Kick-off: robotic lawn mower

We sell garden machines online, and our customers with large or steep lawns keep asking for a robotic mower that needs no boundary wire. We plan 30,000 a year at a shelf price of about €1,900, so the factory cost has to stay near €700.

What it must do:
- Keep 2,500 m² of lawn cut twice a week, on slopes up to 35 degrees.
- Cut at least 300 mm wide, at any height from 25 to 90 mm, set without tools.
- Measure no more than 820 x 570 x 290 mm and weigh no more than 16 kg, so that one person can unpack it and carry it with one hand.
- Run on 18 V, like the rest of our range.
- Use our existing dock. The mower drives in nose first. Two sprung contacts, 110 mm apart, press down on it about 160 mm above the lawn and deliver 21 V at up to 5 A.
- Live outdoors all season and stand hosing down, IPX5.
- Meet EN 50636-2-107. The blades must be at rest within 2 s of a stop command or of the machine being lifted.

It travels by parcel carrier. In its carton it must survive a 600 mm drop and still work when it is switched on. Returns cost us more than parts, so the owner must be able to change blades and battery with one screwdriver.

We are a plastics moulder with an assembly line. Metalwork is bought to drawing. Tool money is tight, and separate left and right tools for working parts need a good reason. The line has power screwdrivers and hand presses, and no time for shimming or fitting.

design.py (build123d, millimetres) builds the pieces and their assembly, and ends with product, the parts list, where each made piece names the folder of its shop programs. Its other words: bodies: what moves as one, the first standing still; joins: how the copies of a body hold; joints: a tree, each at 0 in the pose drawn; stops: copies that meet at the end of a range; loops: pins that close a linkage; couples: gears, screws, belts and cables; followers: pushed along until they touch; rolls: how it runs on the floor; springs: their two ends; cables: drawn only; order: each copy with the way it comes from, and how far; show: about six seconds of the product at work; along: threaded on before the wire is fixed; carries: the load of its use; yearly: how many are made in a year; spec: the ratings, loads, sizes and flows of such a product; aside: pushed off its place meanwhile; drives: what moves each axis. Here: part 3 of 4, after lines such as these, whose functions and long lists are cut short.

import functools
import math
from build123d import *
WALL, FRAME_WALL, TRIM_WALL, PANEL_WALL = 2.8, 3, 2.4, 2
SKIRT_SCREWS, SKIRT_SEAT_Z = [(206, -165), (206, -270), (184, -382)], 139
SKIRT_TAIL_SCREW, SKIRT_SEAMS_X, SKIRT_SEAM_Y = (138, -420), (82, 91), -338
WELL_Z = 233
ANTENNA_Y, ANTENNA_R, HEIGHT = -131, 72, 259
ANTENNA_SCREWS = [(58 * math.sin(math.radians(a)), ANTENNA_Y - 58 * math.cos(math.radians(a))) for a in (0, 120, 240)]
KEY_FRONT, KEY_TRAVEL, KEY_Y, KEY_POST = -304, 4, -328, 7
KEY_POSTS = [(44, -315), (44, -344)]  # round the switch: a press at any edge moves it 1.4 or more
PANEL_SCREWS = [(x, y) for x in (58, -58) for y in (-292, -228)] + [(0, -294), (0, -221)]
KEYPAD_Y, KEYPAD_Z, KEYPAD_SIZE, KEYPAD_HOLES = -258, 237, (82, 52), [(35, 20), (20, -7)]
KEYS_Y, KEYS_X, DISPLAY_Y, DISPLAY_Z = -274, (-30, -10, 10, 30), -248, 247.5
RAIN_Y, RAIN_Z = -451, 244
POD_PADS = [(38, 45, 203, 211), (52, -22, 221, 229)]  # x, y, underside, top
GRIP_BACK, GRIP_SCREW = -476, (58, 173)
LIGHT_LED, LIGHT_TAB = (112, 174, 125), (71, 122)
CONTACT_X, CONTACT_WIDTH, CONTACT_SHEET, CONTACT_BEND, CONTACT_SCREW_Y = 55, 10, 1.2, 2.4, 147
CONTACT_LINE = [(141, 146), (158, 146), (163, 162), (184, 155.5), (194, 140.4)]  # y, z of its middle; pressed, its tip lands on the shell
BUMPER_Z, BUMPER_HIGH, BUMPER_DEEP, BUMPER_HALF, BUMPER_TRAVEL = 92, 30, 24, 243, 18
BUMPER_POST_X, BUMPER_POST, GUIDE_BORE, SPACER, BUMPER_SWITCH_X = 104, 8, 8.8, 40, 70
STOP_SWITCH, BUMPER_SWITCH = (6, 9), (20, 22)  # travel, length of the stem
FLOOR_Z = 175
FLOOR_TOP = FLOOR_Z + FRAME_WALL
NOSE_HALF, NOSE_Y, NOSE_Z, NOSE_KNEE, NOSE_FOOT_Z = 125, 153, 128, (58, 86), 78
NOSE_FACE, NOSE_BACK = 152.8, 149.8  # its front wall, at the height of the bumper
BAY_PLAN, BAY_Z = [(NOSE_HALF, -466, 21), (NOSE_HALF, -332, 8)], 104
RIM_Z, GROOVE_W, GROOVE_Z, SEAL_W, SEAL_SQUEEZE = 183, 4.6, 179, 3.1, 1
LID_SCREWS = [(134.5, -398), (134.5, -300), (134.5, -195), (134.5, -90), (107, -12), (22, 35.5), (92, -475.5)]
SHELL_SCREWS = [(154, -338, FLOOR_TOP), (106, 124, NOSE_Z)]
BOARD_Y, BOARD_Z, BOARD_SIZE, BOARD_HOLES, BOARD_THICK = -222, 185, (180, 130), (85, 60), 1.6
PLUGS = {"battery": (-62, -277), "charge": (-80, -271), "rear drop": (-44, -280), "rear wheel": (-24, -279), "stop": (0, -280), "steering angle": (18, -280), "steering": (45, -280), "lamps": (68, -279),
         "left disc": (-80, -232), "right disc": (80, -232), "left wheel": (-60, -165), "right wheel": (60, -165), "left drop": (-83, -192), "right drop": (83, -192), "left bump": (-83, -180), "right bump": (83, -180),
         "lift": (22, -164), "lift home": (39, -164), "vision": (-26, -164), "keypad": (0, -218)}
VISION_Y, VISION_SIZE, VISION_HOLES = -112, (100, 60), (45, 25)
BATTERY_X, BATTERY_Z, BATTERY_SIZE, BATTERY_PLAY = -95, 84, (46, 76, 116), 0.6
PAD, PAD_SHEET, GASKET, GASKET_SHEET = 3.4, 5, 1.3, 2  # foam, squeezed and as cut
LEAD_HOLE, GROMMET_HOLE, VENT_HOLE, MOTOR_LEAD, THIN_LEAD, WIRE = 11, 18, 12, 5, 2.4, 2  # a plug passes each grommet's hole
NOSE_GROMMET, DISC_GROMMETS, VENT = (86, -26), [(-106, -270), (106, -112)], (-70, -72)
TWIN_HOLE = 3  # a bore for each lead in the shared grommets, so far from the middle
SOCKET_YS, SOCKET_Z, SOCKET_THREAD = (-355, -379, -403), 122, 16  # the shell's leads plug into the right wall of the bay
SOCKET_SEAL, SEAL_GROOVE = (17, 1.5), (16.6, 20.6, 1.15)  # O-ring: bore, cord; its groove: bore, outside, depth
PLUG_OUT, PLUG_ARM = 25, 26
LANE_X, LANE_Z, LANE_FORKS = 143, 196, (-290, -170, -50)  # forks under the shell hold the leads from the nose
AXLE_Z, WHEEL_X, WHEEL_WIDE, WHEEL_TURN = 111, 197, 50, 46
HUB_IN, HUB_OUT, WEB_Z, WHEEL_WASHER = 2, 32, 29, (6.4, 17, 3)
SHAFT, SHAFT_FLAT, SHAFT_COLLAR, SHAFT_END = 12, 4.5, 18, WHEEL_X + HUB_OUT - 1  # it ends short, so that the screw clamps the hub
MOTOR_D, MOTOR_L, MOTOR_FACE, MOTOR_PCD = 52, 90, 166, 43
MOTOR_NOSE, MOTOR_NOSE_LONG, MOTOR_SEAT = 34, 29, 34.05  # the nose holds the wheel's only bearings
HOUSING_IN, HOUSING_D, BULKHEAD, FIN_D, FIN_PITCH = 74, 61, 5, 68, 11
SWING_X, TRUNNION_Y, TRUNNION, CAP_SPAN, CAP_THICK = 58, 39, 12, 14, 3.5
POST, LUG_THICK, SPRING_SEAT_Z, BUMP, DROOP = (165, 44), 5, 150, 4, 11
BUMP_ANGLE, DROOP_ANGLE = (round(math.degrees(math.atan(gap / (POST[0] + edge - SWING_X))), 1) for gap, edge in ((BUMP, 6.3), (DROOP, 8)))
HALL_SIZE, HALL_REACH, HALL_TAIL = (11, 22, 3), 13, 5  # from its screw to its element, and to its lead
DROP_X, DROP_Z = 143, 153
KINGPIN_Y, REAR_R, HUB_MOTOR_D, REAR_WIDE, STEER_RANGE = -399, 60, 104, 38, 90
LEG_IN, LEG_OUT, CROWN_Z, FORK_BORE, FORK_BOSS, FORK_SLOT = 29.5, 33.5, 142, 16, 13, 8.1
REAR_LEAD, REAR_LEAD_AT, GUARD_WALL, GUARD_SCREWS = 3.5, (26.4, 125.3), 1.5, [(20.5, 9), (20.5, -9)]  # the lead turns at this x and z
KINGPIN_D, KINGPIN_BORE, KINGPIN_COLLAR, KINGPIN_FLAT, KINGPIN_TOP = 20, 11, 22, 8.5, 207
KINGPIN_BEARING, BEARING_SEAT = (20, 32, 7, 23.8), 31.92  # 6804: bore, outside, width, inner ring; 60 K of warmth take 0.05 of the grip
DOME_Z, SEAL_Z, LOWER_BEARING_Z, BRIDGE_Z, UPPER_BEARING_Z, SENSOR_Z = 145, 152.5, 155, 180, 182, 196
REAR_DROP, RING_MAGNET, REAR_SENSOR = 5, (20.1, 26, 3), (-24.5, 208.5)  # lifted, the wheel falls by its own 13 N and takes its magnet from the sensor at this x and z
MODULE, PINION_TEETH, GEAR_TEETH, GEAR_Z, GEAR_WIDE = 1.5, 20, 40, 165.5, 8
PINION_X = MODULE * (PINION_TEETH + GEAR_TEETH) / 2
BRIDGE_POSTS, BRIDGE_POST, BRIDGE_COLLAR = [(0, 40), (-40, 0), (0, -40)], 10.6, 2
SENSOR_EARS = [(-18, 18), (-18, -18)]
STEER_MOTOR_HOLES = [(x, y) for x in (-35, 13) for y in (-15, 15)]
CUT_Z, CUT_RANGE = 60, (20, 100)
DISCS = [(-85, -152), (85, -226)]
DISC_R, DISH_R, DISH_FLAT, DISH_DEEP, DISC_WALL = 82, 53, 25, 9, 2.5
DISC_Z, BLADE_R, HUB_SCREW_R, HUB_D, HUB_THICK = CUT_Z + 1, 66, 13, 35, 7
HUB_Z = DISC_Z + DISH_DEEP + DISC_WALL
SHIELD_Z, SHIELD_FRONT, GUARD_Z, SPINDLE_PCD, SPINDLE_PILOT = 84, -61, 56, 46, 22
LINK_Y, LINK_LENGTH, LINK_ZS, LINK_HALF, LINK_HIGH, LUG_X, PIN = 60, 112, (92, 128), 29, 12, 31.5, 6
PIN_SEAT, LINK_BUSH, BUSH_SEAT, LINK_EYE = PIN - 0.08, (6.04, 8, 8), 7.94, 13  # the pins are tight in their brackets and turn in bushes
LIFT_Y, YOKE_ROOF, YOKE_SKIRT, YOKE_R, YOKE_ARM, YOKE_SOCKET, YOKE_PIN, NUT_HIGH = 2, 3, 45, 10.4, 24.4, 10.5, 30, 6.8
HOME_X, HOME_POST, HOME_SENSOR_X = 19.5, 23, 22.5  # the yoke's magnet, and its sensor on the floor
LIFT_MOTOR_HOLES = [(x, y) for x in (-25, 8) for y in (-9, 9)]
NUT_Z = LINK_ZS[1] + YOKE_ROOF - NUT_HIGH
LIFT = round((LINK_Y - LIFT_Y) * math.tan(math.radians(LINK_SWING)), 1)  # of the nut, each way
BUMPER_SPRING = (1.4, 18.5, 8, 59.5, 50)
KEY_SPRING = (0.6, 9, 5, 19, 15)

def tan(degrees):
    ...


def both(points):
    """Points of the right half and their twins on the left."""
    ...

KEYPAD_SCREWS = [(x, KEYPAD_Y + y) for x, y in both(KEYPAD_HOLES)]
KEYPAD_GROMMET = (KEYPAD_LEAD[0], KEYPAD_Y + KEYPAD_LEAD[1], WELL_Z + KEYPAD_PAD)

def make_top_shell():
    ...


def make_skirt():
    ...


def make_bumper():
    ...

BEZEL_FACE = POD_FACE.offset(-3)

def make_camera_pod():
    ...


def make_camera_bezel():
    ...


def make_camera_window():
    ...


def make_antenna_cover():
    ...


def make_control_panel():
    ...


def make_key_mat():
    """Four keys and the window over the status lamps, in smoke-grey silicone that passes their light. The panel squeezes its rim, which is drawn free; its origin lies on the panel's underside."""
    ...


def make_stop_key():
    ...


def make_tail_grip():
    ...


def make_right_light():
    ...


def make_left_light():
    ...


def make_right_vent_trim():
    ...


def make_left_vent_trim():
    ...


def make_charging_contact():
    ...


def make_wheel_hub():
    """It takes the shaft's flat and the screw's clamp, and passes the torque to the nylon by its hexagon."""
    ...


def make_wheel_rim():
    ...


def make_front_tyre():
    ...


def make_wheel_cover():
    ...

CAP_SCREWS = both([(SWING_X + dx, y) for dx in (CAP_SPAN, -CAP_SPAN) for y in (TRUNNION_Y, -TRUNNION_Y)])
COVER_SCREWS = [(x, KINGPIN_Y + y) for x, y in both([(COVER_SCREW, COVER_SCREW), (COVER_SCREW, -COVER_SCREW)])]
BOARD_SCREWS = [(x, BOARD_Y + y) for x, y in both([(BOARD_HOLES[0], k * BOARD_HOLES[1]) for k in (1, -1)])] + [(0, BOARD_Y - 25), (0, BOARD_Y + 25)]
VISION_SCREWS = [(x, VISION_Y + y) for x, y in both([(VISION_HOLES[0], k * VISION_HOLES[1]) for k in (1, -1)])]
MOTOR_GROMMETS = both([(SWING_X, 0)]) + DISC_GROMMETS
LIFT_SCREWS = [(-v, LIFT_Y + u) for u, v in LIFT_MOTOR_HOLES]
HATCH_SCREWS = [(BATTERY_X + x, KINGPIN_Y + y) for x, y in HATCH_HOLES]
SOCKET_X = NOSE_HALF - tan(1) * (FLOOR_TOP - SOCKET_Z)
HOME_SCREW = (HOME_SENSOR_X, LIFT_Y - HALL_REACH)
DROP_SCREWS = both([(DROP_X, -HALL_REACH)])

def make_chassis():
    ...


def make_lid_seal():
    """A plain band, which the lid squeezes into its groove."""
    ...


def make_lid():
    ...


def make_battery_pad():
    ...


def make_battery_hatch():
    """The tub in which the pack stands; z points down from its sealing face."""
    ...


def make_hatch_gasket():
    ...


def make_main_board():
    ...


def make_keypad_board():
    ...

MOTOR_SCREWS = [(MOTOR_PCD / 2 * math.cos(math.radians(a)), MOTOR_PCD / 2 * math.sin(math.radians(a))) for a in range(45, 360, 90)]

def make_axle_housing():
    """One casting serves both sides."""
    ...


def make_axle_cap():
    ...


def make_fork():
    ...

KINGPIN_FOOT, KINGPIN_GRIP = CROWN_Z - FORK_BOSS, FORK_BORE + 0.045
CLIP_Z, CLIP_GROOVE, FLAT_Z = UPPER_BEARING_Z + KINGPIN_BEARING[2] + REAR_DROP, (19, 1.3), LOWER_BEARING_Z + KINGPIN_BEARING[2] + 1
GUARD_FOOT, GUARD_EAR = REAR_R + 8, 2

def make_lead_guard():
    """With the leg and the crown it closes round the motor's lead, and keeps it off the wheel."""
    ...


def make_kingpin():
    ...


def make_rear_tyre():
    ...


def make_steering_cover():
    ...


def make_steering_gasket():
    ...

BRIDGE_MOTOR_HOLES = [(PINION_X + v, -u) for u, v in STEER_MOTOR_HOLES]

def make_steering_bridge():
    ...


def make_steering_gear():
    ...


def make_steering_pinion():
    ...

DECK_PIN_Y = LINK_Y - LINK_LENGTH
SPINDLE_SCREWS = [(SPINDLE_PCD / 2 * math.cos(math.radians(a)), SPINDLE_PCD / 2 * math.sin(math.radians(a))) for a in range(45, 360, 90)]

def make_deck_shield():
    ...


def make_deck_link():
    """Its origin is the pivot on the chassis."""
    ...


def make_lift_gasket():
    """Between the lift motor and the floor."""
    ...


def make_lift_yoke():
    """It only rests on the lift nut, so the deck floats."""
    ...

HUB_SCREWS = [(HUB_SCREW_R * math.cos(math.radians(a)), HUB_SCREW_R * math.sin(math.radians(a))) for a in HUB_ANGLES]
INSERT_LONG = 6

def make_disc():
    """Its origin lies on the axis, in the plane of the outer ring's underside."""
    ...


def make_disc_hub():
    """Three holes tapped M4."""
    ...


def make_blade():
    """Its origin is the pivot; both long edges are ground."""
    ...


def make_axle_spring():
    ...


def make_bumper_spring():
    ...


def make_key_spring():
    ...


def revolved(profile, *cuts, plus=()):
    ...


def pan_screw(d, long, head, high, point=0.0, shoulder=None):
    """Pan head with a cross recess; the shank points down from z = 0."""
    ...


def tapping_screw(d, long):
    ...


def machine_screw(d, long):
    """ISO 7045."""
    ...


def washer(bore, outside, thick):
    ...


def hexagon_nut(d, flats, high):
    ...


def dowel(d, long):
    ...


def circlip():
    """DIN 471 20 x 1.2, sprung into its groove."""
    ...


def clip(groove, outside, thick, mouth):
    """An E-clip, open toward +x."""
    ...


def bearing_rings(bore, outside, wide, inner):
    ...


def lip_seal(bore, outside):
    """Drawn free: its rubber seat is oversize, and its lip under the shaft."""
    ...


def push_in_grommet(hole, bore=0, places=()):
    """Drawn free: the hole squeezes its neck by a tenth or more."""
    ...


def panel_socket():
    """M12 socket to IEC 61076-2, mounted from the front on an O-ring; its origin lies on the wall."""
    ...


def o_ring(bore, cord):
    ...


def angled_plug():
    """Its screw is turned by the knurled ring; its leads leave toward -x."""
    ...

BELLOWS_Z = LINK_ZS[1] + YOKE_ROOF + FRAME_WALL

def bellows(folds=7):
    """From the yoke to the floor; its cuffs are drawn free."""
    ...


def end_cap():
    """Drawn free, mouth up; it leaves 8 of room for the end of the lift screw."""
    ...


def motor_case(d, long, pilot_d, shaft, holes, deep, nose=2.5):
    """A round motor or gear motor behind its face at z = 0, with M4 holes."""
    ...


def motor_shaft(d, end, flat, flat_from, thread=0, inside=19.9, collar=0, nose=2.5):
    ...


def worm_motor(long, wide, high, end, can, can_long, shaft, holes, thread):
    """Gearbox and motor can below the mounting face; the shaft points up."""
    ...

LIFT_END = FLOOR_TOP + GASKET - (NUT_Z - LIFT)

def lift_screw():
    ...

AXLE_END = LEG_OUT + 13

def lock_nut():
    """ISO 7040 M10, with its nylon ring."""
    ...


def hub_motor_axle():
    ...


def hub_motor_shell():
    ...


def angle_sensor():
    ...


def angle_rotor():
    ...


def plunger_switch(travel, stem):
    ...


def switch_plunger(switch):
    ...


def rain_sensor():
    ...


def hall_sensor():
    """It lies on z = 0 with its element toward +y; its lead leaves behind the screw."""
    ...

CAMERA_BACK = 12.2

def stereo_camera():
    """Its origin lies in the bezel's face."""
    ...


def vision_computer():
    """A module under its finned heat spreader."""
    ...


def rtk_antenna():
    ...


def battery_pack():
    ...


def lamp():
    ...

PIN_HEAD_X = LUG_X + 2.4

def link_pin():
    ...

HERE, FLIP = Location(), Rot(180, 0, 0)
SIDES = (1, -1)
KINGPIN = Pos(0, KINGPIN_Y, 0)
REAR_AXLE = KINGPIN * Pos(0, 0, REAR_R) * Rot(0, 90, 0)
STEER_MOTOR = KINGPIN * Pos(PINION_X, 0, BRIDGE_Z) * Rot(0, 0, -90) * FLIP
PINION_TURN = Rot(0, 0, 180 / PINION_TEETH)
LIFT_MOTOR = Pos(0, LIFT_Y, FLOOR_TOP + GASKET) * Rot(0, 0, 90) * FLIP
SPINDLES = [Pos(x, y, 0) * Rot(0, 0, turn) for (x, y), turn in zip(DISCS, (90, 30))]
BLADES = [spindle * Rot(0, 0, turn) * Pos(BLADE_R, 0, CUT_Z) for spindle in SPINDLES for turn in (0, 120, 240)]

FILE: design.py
PINS = [(y, z) for y in (LINK_Y, DECK_PIN_Y) for z in LINK_ZS[::-1]]
FACING_FRONT, FACING_REAR = Rot(-90, 0, 0), Rot(90, 0, 0)
SWITCHES = [Pos(0, KEY_Y, WELL_Z), *(Pos(s * BUMPER_SWITCH_X, NOSE_FACE, BUMPER_Z) * FACING_FRONT for s in SIDES)]
SOCKETS = [Pos(SOCKET_X, y, SOCKET_Z) * Rot(0, 91, 0) for y in SOCKET_YS]
SOCKET_KINDS = ("Charge", "Data", "Control")
HALL_SEATS = [*(Pos(x, y, DROP_Z) * Rot(0, 180, 0) for x, y in DROP_SCREWS), KINGPIN * Pos(REAR_SENSOR[0], 0, REAR_SENSOR[1]) * Rot(0, 0, -90), Pos(*HOME_SCREW, FLOOR_TOP)]
POST_FOOT = AXLE_Z - LUG_THICK / 2 - DROOP
SHIELD_TOP, BLADE_MOTOR = SHIELD_Z + FRAME_WALL, (56, 42)
HATCH = Pos(BATTERY_X, KINGPIN_Y, BAY_Z - GASKET) * FLIP
BULGE = (GASKET_SHEET - GASKET) / 2  # a gasket is drawn as cut, this far into each face


def swing(side):
    return Pos(0, 0, AXLE_Z) * Rot(0, 90 - 90 * side, 0)


def on_axle(side, x, turn=0):
    return swing(side) * Pos(x, 0, 0) * Rot(0, 90, 0) * Rot(0, 0, turn)


def from_below(points, z=None):
    return [Pos(p[0], p[1], p[2] if z is None else z) * FLIP for p in points]


if __name__ == "__main__":
    screw_13, screw_16, screw_50 = (tapping_screw(4.2, long) for long in (13, 16, 50))
    small_9, small_13, small_16 = (tapping_screw(2.9, long) for long in (9.5, 13, 16))
    m3_8, m4_8, m4_10, m6_16 = machine_screw(3, 8), machine_screw(4, 8), machine_screw(4, 10), machine_screw(6, 16)
    wheel_hub, rim, tyre, wheel_cover, housing, cap = make_wheel_hub(), make_wheel_rim(), make_front_tyre(), make_wheel_cover(), make_axle_housing(), make_axle_cap()
    link, disc, hub, blade, contact = make_deck_link(), make_disc(), make_disc_hub(), make_blade(), make_charging_contact()
    axle_spring, bumper_spring, key_spring = make_axle_spring(), make_bumper_spring(), make_key_spring()
    kingpin_inner, kingpin_outer = bearing_rings(*KINGPIN_BEARING)
    wheel_motor = motor_case(MOTOR_D, MOTOR_L, MOTOR_NOSE, SHAFT, MOTOR_SCREWS, 7, MOTOR_NOSE_LONG)
    wheel_shaft = motor_shaft(SHAFT, SHAFT_END - MOTOR_FACE, SHAFT_FLAT, WHEEL_X + HUB_IN - MOTOR_FACE, 6, collar=SHAFT_COLLAR, nose=MOTOR_NOSE_LONG)
    blade_motor = motor_case(*BLADE_MOTOR, SPINDLE_PILOT, 8, SPINDLE_SCREWS, 7)
    blade_shaft = motor_shaft(8, SHIELD_TOP - HUB_Z - 0.5, 3, SHIELD_TOP - HUB_Z - HUB_THICK, 4, collar=12)
    blade_screw, insert, pin, e_clip = pan_screw(4, 8, 9, 2.6, shoulder=(5, 1.2)), revolved([(2, -INSERT_LONG), (2.5, -INSERT_LONG), (2.5, 0), (2, 0)]), link_pin(), clip(5, 11, 0.7, 4.2)
    bumper_switch, bumper_plunger, nut = plunger_switch(*BUMPER_SWITCH), switch_plunger(BUMPER_SWITCH), hexagon_nut(10, 16, 5)
    hall, magnet, led, socket_seal = hall_sensor(), revolved([(0, 0), (3, 0), (3, 3), (0, 3)]), lamp(), o_ring(*SOCKET_SEAL)
    motor_grommet, nose_grommet = push_in_grommet(GROMMET_HOLE, MOTOR_LEAD, [(0, 0)]), push_in_grommet(GROMMET_HOLE, WIRE, both([(TWIN_HOLE, 0)]))
    socket_nut, axle_nut, spacer, yoke_pin, bush = hexagon_nut(SOCKET_THREAD, 19, 3), lock_nut(), washer(4.3, BUMPER_POST, SPACER), dowel(PIN, YOKE_PIN), washer(*LINK_BUSH)
    wheel_washer, stop_washer, wide_washer = washer(*WHEEL_WASHER), washer(4.3, 16, 1.5), washer(4.3, 12, 1)
    under_well = WELL_Z - WALL
    assembly = Compound(children=[
        HERE * make_chassis(),  # Chassis-1
        HERE * make_top_shell(),  # Top shell-1
        HERE * make_skirt(),  # Skirt-1
        HERE * make_tail_grip(),  # Tail grip-1
        HERE * make_camera_pod(),  # Camera pod-1
        BEZEL_FACE.location * make_camera_bezel(),  # Camera bezel-1
        BEZEL_FACE.location * Pos(0, 0, -1) * make_camera_window(),  # Camera window-1
        BEZEL_FACE.location * stereo_camera(),  # Stereo camera-1
        *[BEZEL_FACE.location * Pos(x, 0, -CAMERA_BACK) * FLIP * small_9 for x in (13, -13)],  # Camera screw
        *[at * small_16 for at in from_below(both(POD_PADS))],  # Pod screw
        Pos(0, ANTENNA_Y, WELL_Z) * make_antenna_cover(),  # Antenna cover-1
        Pos(0, ANTENNA_Y, WELL_Z) * rtk_antenna(),  # RTK antenna-1
        *[at * small_13 for at in from_below(ANTENNA_SCREWS, under_well)],  # Antenna screw
        HERE * make_control_panel(),  # Control panel-1
        Pos(0, KEYPAD_Y, DISPLAY_Z - PANEL_WALL) * make_key_mat(),  # Key mat-1
        Pos(0, KEYPAD_Y, KEYPAD_Z) * make_keypad_board(),  # Keypad board-1
        *[Pos(x, y, KEYPAD_Z + BOARD_THICK) * small_9 for x, y in KEYPAD_SCREWS],  # Keypad screw
        Pos(KEYPAD_GROMMET) * push_in_grommet(GROMMET_HOLE, THIN_LEAD, [(0, 0)]),  # Lead grommet-1
        *[at * small_9 for at in from_below(PANEL_SCREWS, under_well)],  # Panel screw
        HERE * make_stop_key(),  # Stop key-1
        *[Pos(x, y, WELL_Z) * key_spring for x, y in both(KEY_POSTS)],  # Key spring
        *[at * wide_washer for at in from_below(both(KEY_POSTS), under_well)],  # Key washer
        *[at * small_9 for at in from_below(both(KEY_POSTS), under_well - 1)],  # Key screw
        SWITCHES[0] * plunger_switch(*STOP_SWITCH),  # Safety switch-1
        SWITCHES[0] * switch_plunger(STOP_SWITCH),  # Switch plunger-1
        *[at * bumper_switch for at in SWITCHES[1:]],  # Bumper switch
        *[at * bumper_plunger for at in SWITCHES[1:]],  # Bumper plunger
        *[at * Pos(0, 0, -wall) * FLIP * nut for at, wall in zip(SWITCHES, (WALL, NOSE_FACE - NOSE_BACK, NOSE_FACE - NOSE_BACK))],  # Switch nut
        Pos(0, RAIN_Y, RAIN_Z) * rain_sensor(),  # Rain sensor-1
        Pos(0, RAIN_Y, RAIN_Z - 4.4) * FLIP * nut,  # Sensor nut-1
        HERE * make_right_light(),  # Right light-1
        HERE * make_left_light(),  # Left light-1
        *[Pos(x, y - 1, z) * FACING_FRONT * led for x, y, z in both([LIGHT_LED])],  # Lamp
        HERE * make_right_vent_trim(),  # Right vent trim-1
        HERE * make_left_vent_trim(),  # Left vent trim-1
        *[Pos(s * CONTACT_X, 0, 0) * contact for s in SIDES],  # Charging contact
        *[at * small_9 for at in from_below(both([(CONTACT_X, CONTACT_SCREW_Y)]), CONTACT_LINE[0][1] - CONTACT_SHEET / 2)],  # Contact screw
        *[at * screw_16 for at in from_below([(x, y, z - FRAME_WALL) for x, y, z in both(SHELL_SCREWS)])],  # Shell screw
        *[at * screw_16 for at in from_below([(x, y, SKIRT_SEAT_Z - WALL) for x, y in both(SKIRT_SCREWS)] + both([(*SKIRT_TAIL_SCREW, BAY_Z + 1.6)]))],  # Skirt screw
        *[Pos(x, GRIP_BACK - WALL, z) * FACING_REAR * screw_13 for x, z in both([GRIP_SCREW])],  # Grip screw
        HERE * make_bumper(),  # Bumper-1
        *[Pos(s * BUMPER_POST_X, NOSE_FACE, BUMPER_Z) * FACING_FRONT * bumper_spring for s in SIDES],  # Bumper spring
        *[Pos(s * BUMPER_POST_X, NOSE_BACK, BUMPER_Z) * FACING_FRONT * spacer for s in SIDES],  # Guide sleeve
        *[Pos(s * BUMPER_POST_X, NOSE_BACK, BUMPER_Z) * FACING_REAR * wide_washer for s in SIDES],  # Bumper washer
        *[Pos(s * BUMPER_POST_X, NOSE_BACK - 1, BUMPER_Z) * FACING_REAR * screw_50 for s in SIDES],  # Bumper screw
        HERE * make_lid(),  # Lid-1
        Pos(0, 0, GROOVE_Z) * make_lid_seal(),  # Lid seal-1
        *[Pos(x, y, RIM_Z + FRAME_WALL) * screw_13 for x, y in both(LID_SCREWS)],  # Lid screw
        *[Pos(x, y, FLOOR_TOP) * motor_grommet for x, y in MOTOR_GROMMETS],  # Motor grommet
        *[Pos(x, y, FLOOR_TOP) * nose_grommet for x, y in both([NOSE_GROMMET])],  # Nose grommet
        Pos(*VENT, FLOOR_TOP) * push_in_grommet(VENT_HOLE),  # Pressure vent-1
        SOCKETS[0] * panel_socket(),  # Charge socket-1
        SOCKETS[1] * panel_socket(),  # Data socket-1
        SOCKETS[2] * panel_socket(),  # Control socket-1
        *[at * Pos(0, 0, SEAL_GROOVE[2] / 2) * socket_seal for at in SOCKETS],  # Socket seal
        *[at * Pos(0, 0, -FRAME_WALL) * FLIP * socket_nut for at in SOCKETS],  # Socket nut
        SOCKETS[0] * angled_plug(),  # Charge plug-1
        SOCKETS[1] * angled_plug(),  # Data plug-1
        SOCKETS[2] * angled_plug(),  # Control plug-1
        Pos(BATTERY_X, KINGPIN_Y, BATTERY_Z) * battery_pack(),  # Battery-1
        Pos(BATTERY_X, KINGPIN_Y, BATTERY_Z + BATTERY_SIZE[2] - (PAD_SHEET - PAD) / 2) * make_battery_pad(),  # Battery pad-1
        HATCH * make_battery_hatch(),  # Battery hatch-1
        HATCH * Pos(0, 0, -GASKET - BULGE) * make_hatch_gasket(),  # Hatch gasket-1
        *[at * screw_16 for at in from_below(HATCH_SCREWS, BAY_Z - GASKET - FRAME_WALL)],  # Hatch screw
        Pos(0, BOARD_Y, BOARD_Z) * make_main_board(),  # Main board-1
        Pos(0, VISION_Y, BOARD_Z) * vision_computer(),  # Vision computer-1
        *[Pos(x, y, BOARD_Z + BOARD_THICK) * small_9 for x, y in BOARD_SCREWS + VISION_SCREWS],  # Board screw
        *[swing(s) * housing for s in SIDES],  # Axle housing
        *[on_axle(s, MOTOR_FACE) * wheel_motor for s in SIDES],  # Wheel motor
        *[on_axle(s, MOTOR_FACE, WHEEL_TURN) * wheel_shaft for s in SIDES],  # Wheel shaft
        *[on_axle(s, MOTOR_FACE + BULKHEAD) * Pos(x, y, 0) * m4_10 for s in SIDES for x, y in MOTOR_SCREWS],  # Wheel motor screw
        *[Pos(x, y, z) * magnet for x, y, z in [*both([(DROP_X, 0, AXLE_Z + HOUSING_D / 2 + 1.5)]), (HOME_X, LIFT_Y, LINK_ZS[1] + HOME_POST - 3)]],  # Magnet
        *[at * hall for at in HALL_SEATS[:3]],  # Drop sensor
        *[at * Pos(0, 0, HALL_SIZE[2]) * small_9 for at in HALL_SEATS[:3]],  # Drop sensor screw
        HALL_SEATS[3] * hall_sensor(),  # Home sensor-1
        HALL_SEATS[3] * Pos(0, 0, HALL_SIZE[2]) * small_9,  # Home sensor screw-1
        *[Pos(x, y, AXLE_Z) * cap for x, y in both([(SWING_X, TRUNNION_Y), (SWING_X, -TRUNNION_Y)])],  # Axle cap
        *[at * screw_16 for at in from_below(CAP_SCREWS, AXLE_Z - CAP_THICK)],  # Cap screw
        *[Pos(x, y, AXLE_Z + LUG_THICK / 2) * axle_spring for x, y in both([POST])],  # Axle spring
        *[at * stop_washer for at in from_below(both([POST]), POST_FOOT)],  # Stop washer
        *[at * screw_13 for at in from_below(both([POST]), POST_FOOT - 1.5)],  # Post screw
        *[on_axle(s, WHEEL_X, WHEEL_TURN) * wheel_hub for s in SIDES],  # Wheel hub
        *[on_axle(s, WHEEL_X, WHEEL_TURN) * rim for s in SIDES],  # Wheel rim
        *[on_axle(s, WHEEL_X, WHEEL_TURN) * tyre for s in SIDES],  # Front tyre
        *[on_axle(s, WHEEL_X, WHEEL_TURN) * wheel_cover for s in SIDES],  # Wheel cover
        *[on_axle(s, WHEEL_X + HUB_OUT) * wheel_washer for s in SIDES],  # Wheel washer
        *[on_axle(s, WHEEL_X + HUB_OUT + WHEEL_WASHER[2]) * m6_16 for s in SIDES],  # Wheel screw
        KINGPIN * make_steering_cover(),  # Steering cover-1
        KINGPIN * Pos(0, 0, BAY_Z - GASKET - BULGE) * make_steering_gasket(),  # Steering gasket-1
        *[at * screw_16 for at in from_below(COVER_SCREWS, BAY_Z - GASKET - FRAME_WALL)],  # Cover screw
        KINGPIN * make_steering_bridge(),  # Steering bridge-1
        *[KINGPIN * Pos(x, y, BRIDGE_Z) * screw_16 for x, y in BRIDGE_POSTS],  # Bridge screw
        KINGPIN * Pos(0, 0, SEAL_Z) * FLIP * lip_seal(KINGPIN_COLLAR, 35),  # Kingpin seal-1
        *[KINGPIN * Pos(0, 0, z) * kingpin_inner for z in (LOWER_BEARING_Z, UPPER_BEARING_Z)],  # Kingpin bearing inner
        *[KINGPIN * Pos(0, 0, z) * kingpin_outer for z in (LOWER_BEARING_Z, UPPER_BEARING_Z)],  # Kingpin bearing outer
        KINGPIN * make_kingpin(),  # Kingpin-1

        KINGPIN * Pos(0, 0, CLIP_Z) * circlip(),  # Kingpin circlip-1
        KINGPIN * Pos(0, 0, CROWN_Z - 6) * washer(REAR_LEAD, KINGPIN_BORE + 1.2, 8),  # Kingpin bush-1
        KINGPIN * make_steering_gear(),  # Steering gear-1
        KINGPIN * Pos(PINION_X, 0, GEAR_Z - 1.5) * PINION_TURN * make_steering_pinion(),  # Steering pinion-1
        STEER_MOTOR * worm_motor(58, 40, 33, 18, 31.5, 52, 8, STEER_MOTOR_HOLES, 4),  # Steering motor-1
        KINGPIN * Pos(PINION_X, 0, BRIDGE_Z) * PINION_TURN * FLIP * motor_shaft(8, 15, 3, 3),  # Steering shaft-1
        *[KINGPIN * at * m4_8 for at in from_below(BRIDGE_MOTOR_HOLES, BRIDGE_Z - FRAME_WALL)],  # Steering motor screw
        KINGPIN * Pos(0, 0, SENSOR_Z) * angle_sensor(),  # Angle sensor-1
        KINGPIN * Pos(0, 0, SENSOR_Z) * angle_rotor(),  # Angle rotor-1
        *[KINGPIN * Pos(x, y, SENSOR_Z + 3) * small_9 for x, y in SENSOR_EARS],  # Angle sensor screw
        KINGPIN * Pos(0, 0, KINGPIN_TOP - RING_MAGNET[2]) * washer(*RING_MAGNET),  # Ring magnet-1
        KINGPIN * make_fork(),  # Fork-1
        KINGPIN * make_lead_guard(),  # Lead guard-1
        *[KINGPIN * at * small_9 for at in from_below(GUARD_SCREWS, KINGPIN_FOOT - GUARD_EAR)],  # Guard screw
        REAR_AXLE * Rot(0, 0, 90) * hub_motor_axle(),  # Hub motor axle-1
        REAR_AXLE * hub_motor_shell(),  # Hub motor shell-1
        REAR_AXLE * make_rear_tyre(),  # Rear tyre-1
        *[KINGPIN * Pos(s * LEG_OUT, 0, REAR_R) * Rot(0, 90 * s, 0) * axle_nut for s in SIDES],  # Axle nut
        Pos(0, LIFT_Y, FLOOR_TOP - BULGE) * make_lift_gasket(),  # Lift gasket-1
        LIFT_MOTOR * worm_motor(46, 32, 25, 14.5, 24.4, 31, 8, LIFT_MOTOR_HOLES, 3),  # Lift motor-1
        LIFT_MOTOR * lift_screw(),  # Lift screw-1
        LIFT_MOTOR * Pos(0, 0, LIFT_END) * clip(6, 12, 0.7, 5.1),  # Lift clip-1
        *[at * m3_8 for at in from_below(LIFT_SCREWS, FLOOR_Z)],  # Lift motor screw
        Pos(0, LIFT_Y, NUT_Z) * Rot(0, 0, 30) * hexagon_nut(8, 13, NUT_HIGH),  # Lift nut-1
        Pos(0, LIFT_Y, LINK_ZS[1]) * make_lift_yoke(),  # Lift yoke-1
        *[Pos(s * YOKE_SOCKET, LIFT_Y, LINK_ZS[1]) * Rot(0, 90 * s, 0) * yoke_pin for s in SIDES],  # Yoke pin
        Pos(0, LIFT_Y, BELLOWS_Z) * bellows(),  # Lift bellows-1
        Pos(0, LIFT_Y, LINK_ZS[1] - YOKE_SKIRT) * end_cap(),  # Yoke cap-1
        *[Pos(0, LINK_Y, z) * link for z in LINK_ZS[::-1]],  # Deck link
        *[Pos(s * LINK_HALF, y, z) * Rot(0, -90 * s, 0) * bush for z in LINK_ZS[::-1] for y in (LINK_Y, DECK_PIN_Y) for s in SIDES],  # Link bush
        *[Pos(PIN_HEAD_X, y, z) * Rot(0, 90, 0) * pin for y, z in PINS],  # Link pin
        *[Pos(-PIN_HEAD_X, y, z) * Rot(0, -90, 0) * e_clip for y, z in PINS],  # Pin clip
        HERE * make_deck_shield(),  # Deck shield-1
        *[Pos(x, y, SHIELD_TOP) * FLIP * blade_motor for x, y in DISCS],  # Blade motor
        *[at * Pos(0, 0, SHIELD_TOP) * FLIP * blade_shaft for at in SPINDLES],  # Blade shaft
        *[Pos(x, y, 0) * at * m4_8 for x, y in DISCS for at in from_below(SPINDLE_SCREWS, SHIELD_Z)],  # Blade motor screw
        *[at * Pos(0, 0, HUB_Z) * hub for at in SPINDLES],  # Disc hub
        *[at * Pos(0, 0, HUB_Z) * FLIP * wide_washer for at in SPINDLES],  # Hub washer
        *[at * Pos(0, 0, HUB_Z - 1) * FLIP * m4_10 for at in SPINDLES],  # Hub screw
        *[at * Pos(0, 0, DISC_Z) * disc for at in SPINDLES],  # Disc
        *[spindle * at * m4_8 for spindle in SPINDLES for at in from_below(HUB_SCREWS, DISC_Z + DISH_DEEP)],  # Disc screw
        *[at * Pos(0, 0, DISC_Z - CUT_Z) * FLIP * insert for at in BLADES],  # Blade insert
        *[at * blade for at in BLADES],  # Blade
        *[at * Pos(0, 0, -0.2) * FLIP * blade_screw for at in BLADES],  # Blade screw
    ])


# ---- The product ----

def copies(name, *numbers):
    """copies("Pin", 3) are the first three; with two numbers, those from one to the other."""
    return [f"{name}-{k}" for k in range(numbers[0] if len(numbers) > 1 else 1, numbers[-1] + 1)]


def ones(*names, k=1):
    return [f"{name}-{k}" for name in names]


def made(folder, material, finish, **more):
    return {"folder": folder, "material": material, "finish": finish, **more}


def bought(name, material, finish, grams, threads=()):
    return {"bought": name, "material": material, "finish": finish, "grams": grams, **({"threads": list(threads)} if threads else {})}


def thread(d, start, end, at=(0, 0), male=False):
    return {"male": male, "d": d, "pitch": {3: 0.5, 4: 0.7, 6: 1, 8: 1.25, 10: 1.5, 12: 1, 16: 1.5}[d], "from": [*at, start], "to": [*at, end]}


def standard(name, *pieces, finish="stainless steel"):
    return {piece: {"bought": name, "finish": finish} for piece in pieces}


def locking(d, long, *pieces):
    """Pan head screws with a patch of thread lock."""
    return {piece: bought(f"pan head screw ISO 7045 M{d} x {long} with locking patch DIN 267-28", "stainless steel", "stainless steel", round(d * d * (long + 2.5 * d) / 170, 1), [thread(d, 0, -long, male=True)]) for piece in pieces}


def put(names, way=None, travel=0):
    names = [names] if isinstance(names, str) else names
    return {"put": names, "from": list(way), "travel": travel} if way else {"put": names}


def group(name, *steps):
    return {"group": name, "steps": list(steps)}


def joint(name, on, at, axis, kind="hinge", moves=None, **more):
    return {"name": name, "type": kind, "on": on, "moves": moves or name, "at": list(at), "axis": list(axis), **more}


def lead(d, *corners, finish="black rubber"):
    """A cable through corners (x, y, z), each on the chassis unless a body is named first; it bends at 3.2 diameters."""
    bodies = [c[0] if len(c) > 3 else "chassis" for c in corners]
    points = [Vector(c[-3:]) for c in corners]
    ways = [(b - a).normalized() for a, b in zip(points, points[1:])]
    through = [(bodies[0], points[0], ways[0])]
    for body, point, come, go in zip(bodies[1:], points[1:], ways, ways[1:]):
        run = 3.2 * d * tan(come.get_angle(go) / 2)
        through += [(body, point - come * run, come), (body, point + go * run, go)]
    through.append((bodies[-1], points[-1], ways[-1]))
    kept = [p for p, before in zip(through, [None, *through]) if not before or (p[1] - before[1]).dot(before[2]) > 0.5]
    return {"d": d, "finish": finish, "through": [[body, [round(v, 1) for v in at], [round(v, 3) for v in way]] for body, at, way in kept]}


def into(plug, z, dx=0, dy=0):
    """The last two corners of a lead that drops into a socket of the main board."""
    x, y = PLUGS[plug]
    return (x + dx, y + dy, z), (x + dx, y + dy, BOARD_Z + BOARD_THICK + 0.4)


def through_floor(side, bore, plug):
    """Under the girder or the beam of the spring post, up through a bore of the nose grommet, and to its socket."""
    x, y = side * (NOSE_GROMMET[0] + bore * TWIN_HOLE), NOSE_GROMMET[1]
    return (x, y, 149.5), (x, y, 199 + 2 * bore), *into(plug, 199 + 2 * bore)


def plug_tail(k, dy):
    x, y, z = (SOCKETS[k] * Pos(-PLUG_ARM, dy, PLUG_OUT)).position
    return x, y, z


def over_lid(k, dy, x):
    """From a place on the lid, over its shoulder and down into a plug."""
    tail = plug_tail(k, dy)
    return (x, tail[1], 223.5), (112, tail[1], 223.5), (*tail[:2], 200), tail


def along_lane(k):
    """From the nose, through the forks under the shell, and down into the charge plug."""
    rise = k * (WIRE + 0.1)
    tail = plug_tail(0, 1.5 * (WIRE + 0.1) - rise)
    return (LANE_X, 100, 156 + rise), (LANE_X, 62, 181.5 + rise), (LANE_X, 20, LANE_Z + rise), (LANE_X, tail[1], LANE_Z + rise), (*tail[:2], 172), tail


def pigtail(k, x, dy=0, z=209):
    """From the back of a socket, up the bay and forward to the board's edge."""
    back = (SOCKETS[k] * Pos(0, dy, -15)).position
    return tuple(back), (x, back.Y, back.Z), (x, back.Y, z), (x, -318, z)


GREY, BLACK, DARK = "#84868b paint", "#1d1e21 plastic", "#2b2d31 plastic"
WHEEL_MOTOR = "brushless planetary gear motor 52 mm, 18 V 30 W, 100:1, 35 rpm, 5 N m, shaft 12 mm in two 6001 bearings behind a lip seal, Hall sensors, IP65"
HUB_MOTOR = "geared brushless hub motor 104 mm, 18 V 40 W, 65 rpm, 4.5 N m, Hall sensors, IP66"
STEERING_MOTOR = "worm gear motor 18 V 30 rpm, 1.8 N m, 58 x 40, shaft 8 mm"
LIFT_UNIT = "worm gear motor with lead screw M8 and Hall encoder, 18 V 100 rpm, 0.18 N m, 46 x 32, sealed shaft"
SPINDLE_MOTOR = "brushless motor 56 mm, 18 V 60 W, 2800 rpm, 0.2 N m, shaft 8 mm in two sealed 608 bearings, Hall sensors, IP65"
SWITCH, LONG_SWITCH = (f"plunger switch M10, two break contacts, 24 V 1 A, opens at 0.8 mm, {travel} mm travel, IP67" for travel, _ in (STOP_SWITCH, BUMPER_SWITCH))
HALL_SENSOR = "sealed linear Hall sensor, flange mount 22 x 11 x 3, 3.3 V, 60 mV/mT"
SOCKET_CODES = ("L-coded, 5 poles, 63 V 16 A", "X-coded, 8 poles, 50 V 0.5 A", "A-coded, 17 poles, 30 V 1.5 A")
ANGLE_SENSOR = "hollow-shaft inductive angle sensor with a free rotor, bore 20, absolute, 5 V"
ABOVE, BELOW, AHEAD, BEHIND, FROM_RIGHT, FROM_LEFT = (0, 0, 1), (0, 0, -1), (0, 1, 0), (0, -1, 0), (1, 0, 0), (-1, 0, 0)
HANDS = [(1, 1, "right"), (2, -1, "left")]  # copy, side, name
DISC_NAMES = [(1, "left disc"), (2, "right disc")]
IN_FLOOR = [*copies("Motor grommet", 4), *copies("Nose grommet", 2), "Pressure vent-1"]
PLUNGERS = [("Switch plunger-1", "stop switch", "Stop key-1"), ("Bumper plunger-1", "right bumper switch", "Bumper-1"), ("Bumper plunger-2", "left bumper switch", "Bumper-1")]
OUTWARD = Vector(math.cos(math.radians(1)), 0, -math.sin(math.radians(1)))  # of the bay's right wall
LOOK = tuple(round(v, 4) for v in BEZEL_FACE.z_dir)
UNLOOK = tuple(-v for v in LOOK)

product = {
    "name": "Robotic lawn mower",
    "yearly": 30000,
    "pieces": {
        "Chassis": made("chassis", "PP-GF30", BLACK),
        "Lid": made("lid", "PP-GF30", BLACK),
        "Lid seal": made("lid_seal", "silicone", "white rubber"),
        "Top shell": made("top_shell", "ASA", GREY),
        "Skirt": made("skirt", "ASA", DARK),
        "Bumper": made("bumper", "PP", BLACK),
        "Tail grip": made("tail_grip", "PP-GF30", BLACK),
        "Camera pod": made("camera_pod", "ASA", DARK),
        "Camera bezel": made("camera_bezel", "ASA", BLACK),
        "Camera window": made("camera_window", "PC", "clear"),
        "Antenna cover": made("antenna_cover", "ASA", GREY),
        "Control panel": made("control_panel", "PC", DARK),
        "Key mat": made("key_mat", "silicone", "#55585e rubber"),
        "Stop key": made("stop_key", "ASA", "#d02a3c plastic"),
        "Right light": made("right_light", "PC", "white plastic"),
        "Left light": made("left_light", "PC", "white plastic"),
        "Right vent trim": made("right_vent_trim", "ASA", BLACK),
        "Left vent trim": made("left_vent_trim", "ASA", BLACK),
        "Charging contact": made("charging_contact", "phosphor bronze", "nickel"),
        "Wheel hub": made("wheel_hub", "sintered stainless steel", "stainless steel"),
        "Wheel rim": made("wheel_rim", "PA6-GF30", "#f4511e plastic"),
        "Front tyre": made("front_tyre", "TPE", "#2a2b2e rubber"),
        "Wheel cover": made("wheel_cover", "ASA", BLACK),
        "Axle housing": made("axle_housing", "aluminium A380", "aluminium"),
        "Axle cap": made("axle_cap", "PA6-GF30", BLACK),
        "Axle spring": made("axle_spring", "stainless steel 304", "stainless steel"),
        "Bumper spring": made("bumper_spring", "stainless steel 304", "stainless steel"),
        "Key spring": made("key_spring", "stainless steel 304", "stainless steel"),
        "Steering cover": made("steering_cover", "PBT-GF30", BLACK),
        "Steering gasket": made("steering_gasket", "foam", "black foam"),  # all foam is closed-cell EPDM
        "Steering bridge": made("steering_bridge", "PBT-GF30", BLACK),
        "Steering gear": made("steering_gear", "PA6-GF30", "beige plastic"),
        "Steering pinion": made("steering_pinion", "sintered steel", "steel"),
        "Kingpin": made("kingpin", "stainless steel 303", "stainless steel"),
        "Fork": made("fork", "aluminium A380", "aluminium"),
        "Lead guard": made("lead_guard", "PA6-GF30", BLACK),
        "Rear tyre": made("rear_tyre", "rubber NR", "black rubber"),
        "Deck shield": made("deck_shield", "PP-GF30", DARK),
        "Deck link": made("deck_link", "PA6-GF30", BLACK),
        "Lift gasket": made("lift_gasket", "foam", "black foam"),
        "Lift yoke": made("lift_yoke", "PA6-GF30", BLACK),
        "Disc": made("disc", "PA6-GF30", DARK),
        "Disc hub": made("disc_hub", "sintered stainless steel", "stainless steel", threads=[thread(4, 0, HUB_THICK, at) for at in HUB_SCREWS]),
        "Blade": made("blade", "stainless steel 420", "stainless steel"),
        "Battery pad": made("battery_pad", "foam", "black foam"),
        "Battery hatch": made("battery_hatch", "PP-GF30", BLACK),
        "Hatch gasket": made("hatch_gasket", "foam", "black foam"),
        "Main board": made("main_board", "FR4", "green"),  # both boards are drawn without their parts and plugs
        "Keypad board": made("keypad_board", "FR4", "green"),
        "Wheel motor": bought(WHEEL_MOTOR, "steel", "blackened steel", 890, [thread(4, 0, -7, at) for at in MOTOR_SCREWS]),
        "Wheel shaft": bought(WHEEL_MOTOR, "stainless steel", "stainless steel", 68, [thread(6, SHAFT_END - MOTOR_FACE, SHAFT_END - 16 - MOTOR_FACE)]),
        "Hub motor axle": bought(HUB_MOTOR, "stainless steel", "stainless steel", 80, [thread(10, s * LEG_IN, s * AXLE_END, male=True) for s in SIDES]),
        "Hub motor shell": bought(HUB_MOTOR, "aluminium", "black paint", 900),
        "Steering motor": bought(STEERING_MOTOR, "zinc alloy", "zinc alloy", 390, [thread(4, 0, -7, at) for at in STEER_MOTOR_HOLES]),
        "Steering shaft": bought(STEERING_MOTOR, "steel", "steel", 19),
        "Lift motor": bought(LIFT_UNIT, "zinc alloy", "zinc alloy", 150, [thread(3, 0, -7, at) for at in LIFT_MOTOR_HOLES]),
        "Lift screw": bought(LIFT_UNIT, "stainless steel", "stainless steel", 42, [thread(8, 3, LIFT_END + 2.5, male=True)]),
        "Blade motor": bought(SPINDLE_MOTOR, "aluminium", "aluminium", 420, [thread(4, 0, -7, at) for at in SPINDLE_SCREWS]),
        "Blade shaft": bought(SPINDLE_MOTOR, "stainless steel", "stainless steel", 12, [thread(4, SHIELD_TOP - HUB_Z - 0.5, SHIELD_TOP - HUB_Z - 16.5)]),
        "Battery": bought("lithium-ion battery pack 18 V 10 Ah, 5S2P 21700, with protection board, thermistor and a socket on top", "plastic", "#20406e plastic", 850),
        "Vision computer": bought("vision computer module 5 TOPS with Wi-Fi, Bluetooth and heat sink, 5 V 6 W", "aluminium", "black anodised aluminium", 150),
        "Stereo camera": bought("stereo camera module, baseline 60, USB, 5 V 1.5 W, IP67", "plastic", BLACK, 45),
        "RTK antenna": bought("RTK GNSS antenna with receiver, 90 mm, 5 V 0.8 W, IP67", "ceramic", "beige plastic", 110),
        "Rain sensor": bought("rain sensor with two stainless pins, M10 stem, 3.3 V", "plastic", DARK, 6, [thread(10, 0, -11, male=True)]),
        "Safety switch": bought(SWITCH, "plastic", BLACK, 6, [thread(10, 0, -STOP_SWITCH[1], male=True)]),
        "Switch plunger": bought(SWITCH, "plastic", "red plastic", 0.5),
        "Bumper switch": bought(LONG_SWITCH, "plastic", BLACK, 8, [thread(10, 0, -BUMPER_SWITCH[1], male=True)]),
        "Bumper plunger": bought(LONG_SWITCH, "plastic", "red plastic", 0.8),
        "Drop sensor": bought(HALL_SENSOR, "plastic", BLACK, 2),
        "Home sensor": bought(HALL_SENSOR, "plastic", BLACK, 2),
        "Ring magnet": bought("bonded ferrite ring magnet 26 x 20 x 3, magnetised along", "ferrite", "dark grey plastic", 2.4),
        **{f"{kind} socket": bought(f"M12 panel socket with leads, {code}, M16 x 1.5, IP67", "brass", "nickel", 18, [thread(SOCKET_THREAD, 0, -15, male=True), thread(12, 4, -5)]) for kind, code in zip(SOCKET_KINDS, SOCKET_CODES)},
        **{f"{kind} plug": bought(f"M12 angled plug, moulded on its leads, {code}, IP67", "plastic", BLACK, 14, [thread(12, -4.5, 4.5, male=True)]) for kind, code in zip(SOCKET_KINDS, SOCKET_CODES)},
        "Socket seal": bought("ORING 17x1.5", "rubber EPDM", "black rubber", 0.1),  # squeezed by 23% between each socket's flange and the wall
        "Socket nut": bought("panel nut M16 x 1.5, 19 across flats", "brass", "nickel", 3, [thread(SOCKET_THREAD, 0, 3)]),
        "Angle sensor": bought(ANGLE_SENSOR, "plastic", BLACK, 9),
        "Angle rotor": bought(ANGLE_SENSOR, "plastic", "grey plastic", 5),
        "Kingpin seal": bought("rotary shaft seal 22 x 35 x 7, type A, nbr", "rubber NBR", "black rubber", 7),
        **{f"{kind} grommet": bought(f"slit sealing grommet for an 18 mm hole in a 3 mm panel, for {count} x {d} mm cable", "rubber EPDM", "black rubber", 2)
           for kind, count, d in (("Motor", 1, MOTOR_LEAD), ("Nose", 2, WIRE), ("Lead", 1, THIN_LEAD))},
        "Pressure vent": bought("push-in pressure vent with PTFE membrane for a 12 mm hole, IP67", "rubber EPDM", "black rubber", 1),
        "Yoke pin": bought("grooved pin ISO 8745 6 x 30, grooved over half its length", "stainless steel", "stainless steel", 6.6),
        "Lift bellows": bought("rod bellows for collars of 15 mm, outside 26, 18 to 65 long, with a breather hole", "rubber EPDM", "black rubber", 5),
        "Yoke cap": bought("push-on end cap for a 20 mm tube", "rubber EPDM", "black rubber", 2),
        "Link bush": bought("plain bush 6 x 8 x 8, self-lubricating plastic, bore E10 when pressed in", "plastic", "beige plastic", 0.3),
        "Kingpin bush": bought("rubber sealing bush for an 11 mm bore and a 3.5 mm lead", "rubber EPDM", "black rubber", 1),
        "Kingpin circlip": bought("shaft circlip DIN 471 20 x 1.2, groove 19 x 1.3", "spring steel", "blackened steel", 1.3),
        "Link pin": bought("clevis pin 6 h9 x 70 with a groove for an E-clip", "stainless steel", "stainless steel", 16),
        "Blade screw": bought("mower blade shoulder screw M4 x 8, pan head, with locking patch", "stainless steel", "stainless steel", 2, [thread(4, -1.2, -8, male=True)]),
        "Guide sleeve": bought("spacer sleeve 8 x 4.3 x 40", "stainless steel", "stainless steel", 11),
        "Stop washer": bought("washer 4.3 x 16 x 1.5 with a bonded rubber face", "stainless steel", "stainless steel", 1.6),
        "Wheel washer": bought("thick washer DIN 7349 M6, 6.4 x 17 x 3", "stainless steel", "stainless steel", 4.6),
        "Hub washer": bought("large washer ISO 7093 M4", "stainless steel", "stainless steel", 0.8),
        "Bumper washer": bought("large washer ISO 7093 M4", "stainless steel", "stainless steel", 0.8),
        "Key washer": bought("large washer ISO 7093 M4", "stainless steel", "stainless steel", 0.8),
        **{f"Kingpin bearing {part}": bought("ball bearing 6804-2RS, 20 x 32 x 7", "steel", "steel", grams) for part, grams in (("inner", 6), ("outer", 12))},
        **standard("TAPPING 4.2x16", "Shell screw", "Skirt screw", "Cap screw", "Cover screw", "Hatch screw", "Bridge screw"),
        **standard("TAPPING 4.2x13", "Lid screw", "Post screw"),
        **standard("TAPPING 4.2x13", "Grip screw", finish="blackened steel"),
        **standard("TAPPING 4.2x50", "Bumper screw"),
        **standard("TAPPING 2.9x9.5", "Board screw", "Keypad screw", "Camera screw", "Panel screw", "Key screw", "Contact screw", "Drop sensor screw", "Home sensor screw", "Angle sensor screw", "Guard screw"),
        **standard("TAPPING 2.9x13", "Antenna screw"),
        **standard("TAPPING 2.9x16", "Pod screw"),
        **locking(3, 8, "Lift motor screw"),
        **locking(4, 8, "Steering motor screw", "Blade motor screw", "Disc screw"),
        **locking(4, 10, "Wheel motor screw", "Hub screw"),
        **locking(6, 16, "Wheel screw"),
        **standard("ISO7040 M10", "Axle nut"),
        **standard("ISO4035 M10", "Switch nut", "Sensor nut"),
        **standard("ISO4032 M8", "Lift nut", finish="brass"),
        **standard("DIN6799 5", "Pin clip"),
        **standard("DIN6799 6", "Lift clip"),
        **standard("INSERT M4x6", "Blade insert", finish="brass"),
        **standard("MAGNET 6x3", "Magnet", finish="nickel"),
        **standard("LED 5", "Lamp", finish="clear"),
    },
    "bodies": {
        "chassis": ["Chassis-1"],
        **{f"{hand} axle": [*ones("Axle housing", "Wheel motor", "Magnet", k=k), *copies("Wheel motor screw", 4 * k - 3, 4 * k)] for k, _, hand in HANDS},
        **{f"{hand} wheel": ones("Wheel rim", "Wheel hub", "Front tyre", "Wheel cover", "Wheel shaft", "Wheel washer", "Wheel screw", k=k) for k, _, hand in HANDS},
        "steering gear": ["Steering gear-1", *copies("Kingpin bearing inner", 2)],
        "fork": [*ones("Fork", "Kingpin", "Kingpin circlip", "Kingpin bush", "Angle rotor", "Ring magnet", "Hub motor axle", "Lead guard"), *copies("Axle nut", 2), *copies("Guard screw", 2)],
        "rear wheel": ones("Hub motor shell", "Rear tyre"),
        "pinion": ones("Steering pinion", "Steering shaft"),
        "lift screw": ones("Lift screw", "Lift clip"),
        "lift nut": ["Lift nut-1"],
        "lift yoke": ["Lift yoke-1", "Yoke cap-1", "Magnet-3", *copies("Yoke pin", 2)],
        "upper link": ["Deck link-1", *copies("Link bush", 4)],
        "lower link": ["Deck link-2", *copies("Link bush", 5, 8)],
        "deck": ["Deck shield-1", *copies("Blade motor", 2), *copies("Blade motor screw", 8), *copies("Link pin", 3, 4), *copies("Pin clip", 3, 4)],
        **{name: [*ones("Disc", "Disc hub", "Blade shaft", "Hub washer", "Hub screw", k=k), *(c for piece in ("Disc screw", "Blade insert", "Blade screw") for c in copies(piece, 3 * k - 2, 3 * k))] for k, name in DISC_NAMES},
        **{f"blade {k}": [f"Blade-{k}"] for k in range(1, 7)},
        "stop key": ["Stop key-1", *copies("Key washer", 4), *copies("Key screw", 4)],
        "bumper": ["Bumper-1", *copies("Guide sleeve", 2), *copies("Bumper washer", 2), *copies("Bumper screw", 2)],
        **{name: [plunger] for plunger, name, _ in PLUNGERS},
    },
    "joins": [
        *([trim, "Top shell-1", "glue"] for trim in ones("Right light", "Left light", "Right vent trim", "Left vent trim", "RTK antenna")),
        ["Camera bezel-1", "Camera pod-1", "glue"], ["Camera window-1", "Camera bezel-1", "glue"],
        ["Lamp-1", "Right light-1", "glue"], ["Lamp-2", "Left light-1", "glue"], ["Battery pad-1", "Battery-1", "glue"],
        *([c, "Chassis-1", "snap"] for c in IN_FLOOR),
        ["Lead grommet-1", "Top shell-1", "snap"],
        *(join for k, _, _ in HANDS for join in [
            [f"Wheel rim-{k}", f"Wheel hub-{k}", "overmould"], [f"Front tyre-{k}", f"Wheel rim-{k}", "overmould"], [f"Wheel cover-{k}", f"Wheel rim-{k}", "snap"], [f"Magnet-{k}", f"Axle housing-{k}", "glue"]]),
        ["Kingpin-1", "Fork-1", "press"], ["Kingpin seal-1", "Steering cover-1", "press"], ["Kingpin bearing outer-1", "Steering cover-1", "press"], ["Kingpin bearing outer-2", "Steering bridge-1", "press"],
        ["Kingpin bush-1", "Kingpin-1", "press"], ["Ring magnet-1", "Kingpin-1", "glue"],
        ["Angle rotor-1", "Kingpin-1", "glue"], ["Steering pinion-1", "Steering shaft-1", "glue"], ["Rear tyre-1", "Hub motor shell-1", "glue"], ["Kingpin circlip-1", "Kingpin-1", "snap"],
        *([c, "Lift yoke-1", "press"] for c in copies("Yoke pin", 2)),  # their grooves bite; they are drawn plain
        ["Magnet-3", "Lift yoke-1", "glue"], ["Yoke cap-1", "Lift yoke-1", "press"],
        *([f"Link bush-{k}", f"Deck link-{(k + 3) // 4}", "press"] for k in range(1, 9)),
        *([f"Link pin-{k}", "Chassis-1" if k < 3 else "Deck shield-1", "press"] for k in range(1, 5)),
        *([f"Blade insert-{k}", f"Disc-{(k + 2) // 3}", "press"] for k in range(1, 7)),  # knurled and melted in with a hot tip
    ],
    "joints": [
        *(joint(f"{hand} suspension", "chassis", (s * SWING_X, 0, AXLE_Z), (0, -s, 0), moves=f"{hand} axle", range=[-DROOP_ANGLE, BUMP_ANGLE], lifted=True) for _, s, hand in HANDS),
        *(joint(f"{hand} wheel", f"{hand} axle", (s * WHEEL_X, 0, AXLE_Z), FROM_LEFT) for _, s, hand in HANDS),
        joint("steering", "chassis", (0, KINGPIN_Y, LOWER_BEARING_Z), ABOVE, moves="steering gear", range=[-STEER_RANGE, STEER_RANGE]),
        joint("rear drop", "steering gear", (0, KINGPIN_Y, LOWER_BEARING_Z), BELOW, "slide", "fork", range=[0, REAR_DROP], lifted=True),
        joint("pinion", "chassis", (PINION_X, KINGPIN_Y, BRIDGE_Z), ABOVE),
        joint("rear wheel", "fork", (0, KINGPIN_Y, REAR_R), FROM_LEFT),
        joint("deck lift", "chassis", (0, LIFT_Y, NUT_Z), ABOVE, "slide", "lift nut", range=[-LIFT, LIFT]),
        joint("lift screw", "chassis", (0, LIFT_Y, FLOOR_TOP), ABOVE),
        joint("deck float", "lift nut", (0, LIFT_Y, NUT_Z), ABOVE, "slide", "lift yoke", range=[0, LIFT]),  # up to the top stop: twice this at a cut of 20, none at 100
        joint("upper link", "chassis", (0, LINK_Y, LINK_ZS[1]), FROM_LEFT),
        joint("deck", "upper link", (0, DECK_PIN_Y, LINK_ZS[1]), FROM_LEFT),
        joint("lower link", "chassis", (0, LINK_Y, LINK_ZS[0]), FROM_LEFT),
        *(joint(name, "deck", (*DISCS[k - 1], SHIELD_TOP), ABOVE) for k, name in DISC_NAMES),
        *(joint(f"blade {k + 1}", DISC_NAMES[k // 3][1], [round(v, 3) for v in at.position], ABOVE) for k, at in enumerate(BLADES)),
        joint("stop key", "chassis", (0, KEY_Y, WELL_Z), BELOW, "slide", range=[0, KEY_TRAVEL]),
        joint("bumper", "chassis", (0, NOSE_Y, BUMPER_Z), BEHIND, "slide", range=[0, BUMPER_TRAVEL]),
        joint("stop switch", "chassis", SWITCHES[0].position, BELOW, "slide", range=[0, STOP_SWITCH[0]]),
        *(joint(f"{hand} bumper switch", "chassis", SWITCHES[k].position, BEHIND, "slide", range=[0, BUMPER_SWITCH[0]]) for k, _, hand in HANDS),
    ],
    "stops": [
        *({"joint": f"{hand} suspension", "at": at, "between": [f"Axle housing-{k}", other]} for k, _, hand in HANDS for at, other in ((BUMP_ANGLE, "Chassis-1"), (-DROOP_ANGLE, f"Stop washer-{k}"))),
        {"joint": "rear drop", "at": 0, "between": ["Kingpin-1", "Kingpin bearing inner-1"]}, {"joint": "rear drop", "at": REAR_DROP, "between": ["Kingpin circlip-1", "Kingpin bearing inner-2"]},
        {"joint": "deck lift", "at": LIFT, "between": ["Yoke pin-1", "Chassis-1"]}, {"joint": "deck lift", "at": -LIFT, "between": ["Lift nut-1", "Lift clip-1"]},
        {"joint": "stop key", "at": 0, "between": ["Key washer-1", "Top shell-1"]}, {"joint": "stop key", "at": KEY_TRAVEL, "between": ["Stop key-1", "Top shell-1"]},
        {"joint": "bumper", "at": 0, "between": ["Bumper washer-1", "Chassis-1"]}, {"joint": "bumper", "at": BUMPER_TRAVEL, "between": ["Bumper-1", "Chassis-1"]},
    ],
    "loops": [{"between": ["lower link", "deck"], "at": [0, DECK_PIN_Y, LINK_ZS[0]], "axis": [1, 0, 0]},
              {"between": ["upper link", "lift yoke"], "type": "slot", "at": [0, LIFT_Y, LINK_ZS[1]], "axis": [1, 0, 0], "along": [0, 1, 0]}],
    "couples": [
        {"follows": "pinion", "drive": "steering", "ratio": -GEAR_TEETH / PINION_TEETH, "between": ["Steering pinion-1", "Steering gear-1"]},
        {"follows": "lift screw", "drive": "deck lift", "ratio": -360 / 1.25, "between": ["Lift screw-1", "Lift nut-1"]},
    ],
    "followers": [
        {"joint": "deck float", "between": ["Lift yoke-1", "Lift nut-1"], "toward": -1},
        *({"joint": name, "between": [plunger, other], "toward": -1} for plunger, name, other in PLUNGERS),
    ],
    "springs": [
        *({"copy": f"Axle spring-{k}", "from": [f"{hand} axle", [s * POST[0], POST[1], AXLE_Z + LUG_THICK / 2]], "to": ["chassis", [s * POST[0], POST[1], SPRING_SEAT_Z]]} for k, s, hand in HANDS),
        *({"copy": f"Bumper spring-{k}", "from": ["chassis", [s * BUMPER_POST_X, NOSE_FACE, BUMPER_Z]], "to": ["bumper", [s * BUMPER_POST_X, NOSE_FACE + BUMPER_SPRING[4], BUMPER_Z]]} for k, s, _ in HANDS),
        *({"copy": f"Key spring-{k}", "from": ["chassis", [x, y, WELL_Z]], "to": ["stop key", [x, y, WELL_Z + KEY_SPRING[4]]]} for k, (x, y) in enumerate(both(KEY_POSTS), 1)),
        {"copy": "Lift bellows-1", "from": ["lift yoke", [0, LIFT_Y, BELLOWS_Z]], "to": ["chassis", [0, LIFT_Y, FLOOR_Z]]},
    ],
    "drives": [
        *({"joint": f"{hand} wheel", "by": ones("Wheel motor", "Wheel shaft", k=k), "rated": 5, "peak": 10, "speed": 210} for k, _, hand in HANDS),
        {"joint": "rear wheel", "by": ["Hub motor axle-1", "Hub motor shell-1"], "rated": 4.5, "peak": 7, "speed": 390},
        {"joint": "steering", "by": ["Steering motor-1", "Steering shaft-1"], "rated": 3.3, "peak": 6, "speed": 90},
        {"joint": "deck lift", "by": ["Lift motor-1", "Lift screw-1"], "rated": 180, "peak": 300, "speed": 2},
        *({"joint": name, "by": ones("Blade motor", "Blade shaft", k=k), "rated": 0.2, "peak": 0.3, "speed": 16800} for k, name in DISC_NAMES),
    ],
    "rolls": {"along": [0, 1, 0], "wheels": [["right wheel", "Front tyre-1"], ["left wheel", "Front tyre-2"], ["rear wheel", "Rear tyre-1"]]},
    # Pack 18 V, 15 A fuse: from the battery to the main board. Switched off, the mower draws 0.05 mA from it and no relay can close.
    # Logic 18 V, 1 A: from the pack through a MOSFET that the power key turns on and the controller holds or drops, or from the dock. It feeds the relay's coil through a 0.1 A fuse and the stop key's break contact.
    # Drive rail 18 V, 13 A with all motors at their rating, through the relay: five three-phase drivers of 8 A, limited to 3.5 A (wheels) and 5 A (discs); two H-bridges of 3.6 A, limited to 1.5 A (steering) and 0.6 A (lift).
    # The wheels' drivers switch synchronously, and so hold the speed downhill. A 5 A diode across the relay's contact leads what the motors generate to the pack, also when the mower is switched off.
    # The stop key's second contact sets the drivers' brake; two resistors from the logic rail keep them awake for it, but can't turn a motor.
    # 5 V, 3 A, from a step-down converter: vision computer, camera, antenna, the motors' Hall sensors, angle sensor, head lamps. 3.3 V, 0.3 A: controller, accelerometer, keypad, rain sensor, drop and home sensors, bumper switches.
    # Each wheel has a drop sensor, and one is enough to stop the discs: the front ones 1 mm before their droop stop, as taught with the wheels hanging; the rear one after 2 mm of its fall.
    # Charge 21 V, 5 A: from the two contacts through a 7.5 A fuse, two MOSFETs back to back (0.3 W each) and a shunt to the pack. The controller opens them by current, voltage and the pack's thermistor; off the dock the contacts are dead.
    # A lead holds all cores of its part. Plugs of one shape have one pinout and one voltage.
    "cables": [
        # Battery: plus, and minus with the thermistor's core; both are flat and have slack to lower the pack out of its hatch
        *(lead(3, (BATTERY_X, KINGPIN_Y - 10 + e, BATTERY_Z + BATTERY_SIZE[2]), (BATTERY_X, KINGPIN_Y - 10 + e, 210.5), (e - 72, KINGPIN_Y - 10 + e, 210.5), (e - 72, e - 450, 210.5), (-46 - e, e - 450, 210.5),
               (-46 - e, -335 - e / 2, 210.5), (-62 - e, -305 - e / 2, 210.5), *into("battery", 210.5, -e), finish=finish) for e, finish in ((2, "red rubber"), (-2, "black rubber"))),
        # Rear wheel, in its guard and up the hollow kingpin (its plug is fitted after threading); steering motor, angle sensor and rear drop sensor
        lead(REAR_LEAD, ("fork", REAR_LEAD_AT[0], KINGPIN_Y, REAR_R + 7), ("fork", REAR_LEAD_AT[0], KINGPIN_Y, REAR_LEAD_AT[1]), ("fork", 0, KINGPIN_Y, REAR_LEAD_AT[1]), (0, KINGPIN_Y, 211.5),
             (0, -365, 211.5), (-22, -335, 203), (-8, -308, 207), *into("rear wheel", 207)),
        lead(3, (PINION_X, KINGPIN_Y + 92, 199), *into("steering", 199)),
        lead(2.5, (10, KINGPIN_Y + 15, SENSOR_Z + 4), *into("steering angle", SENSOR_Z + 4)),
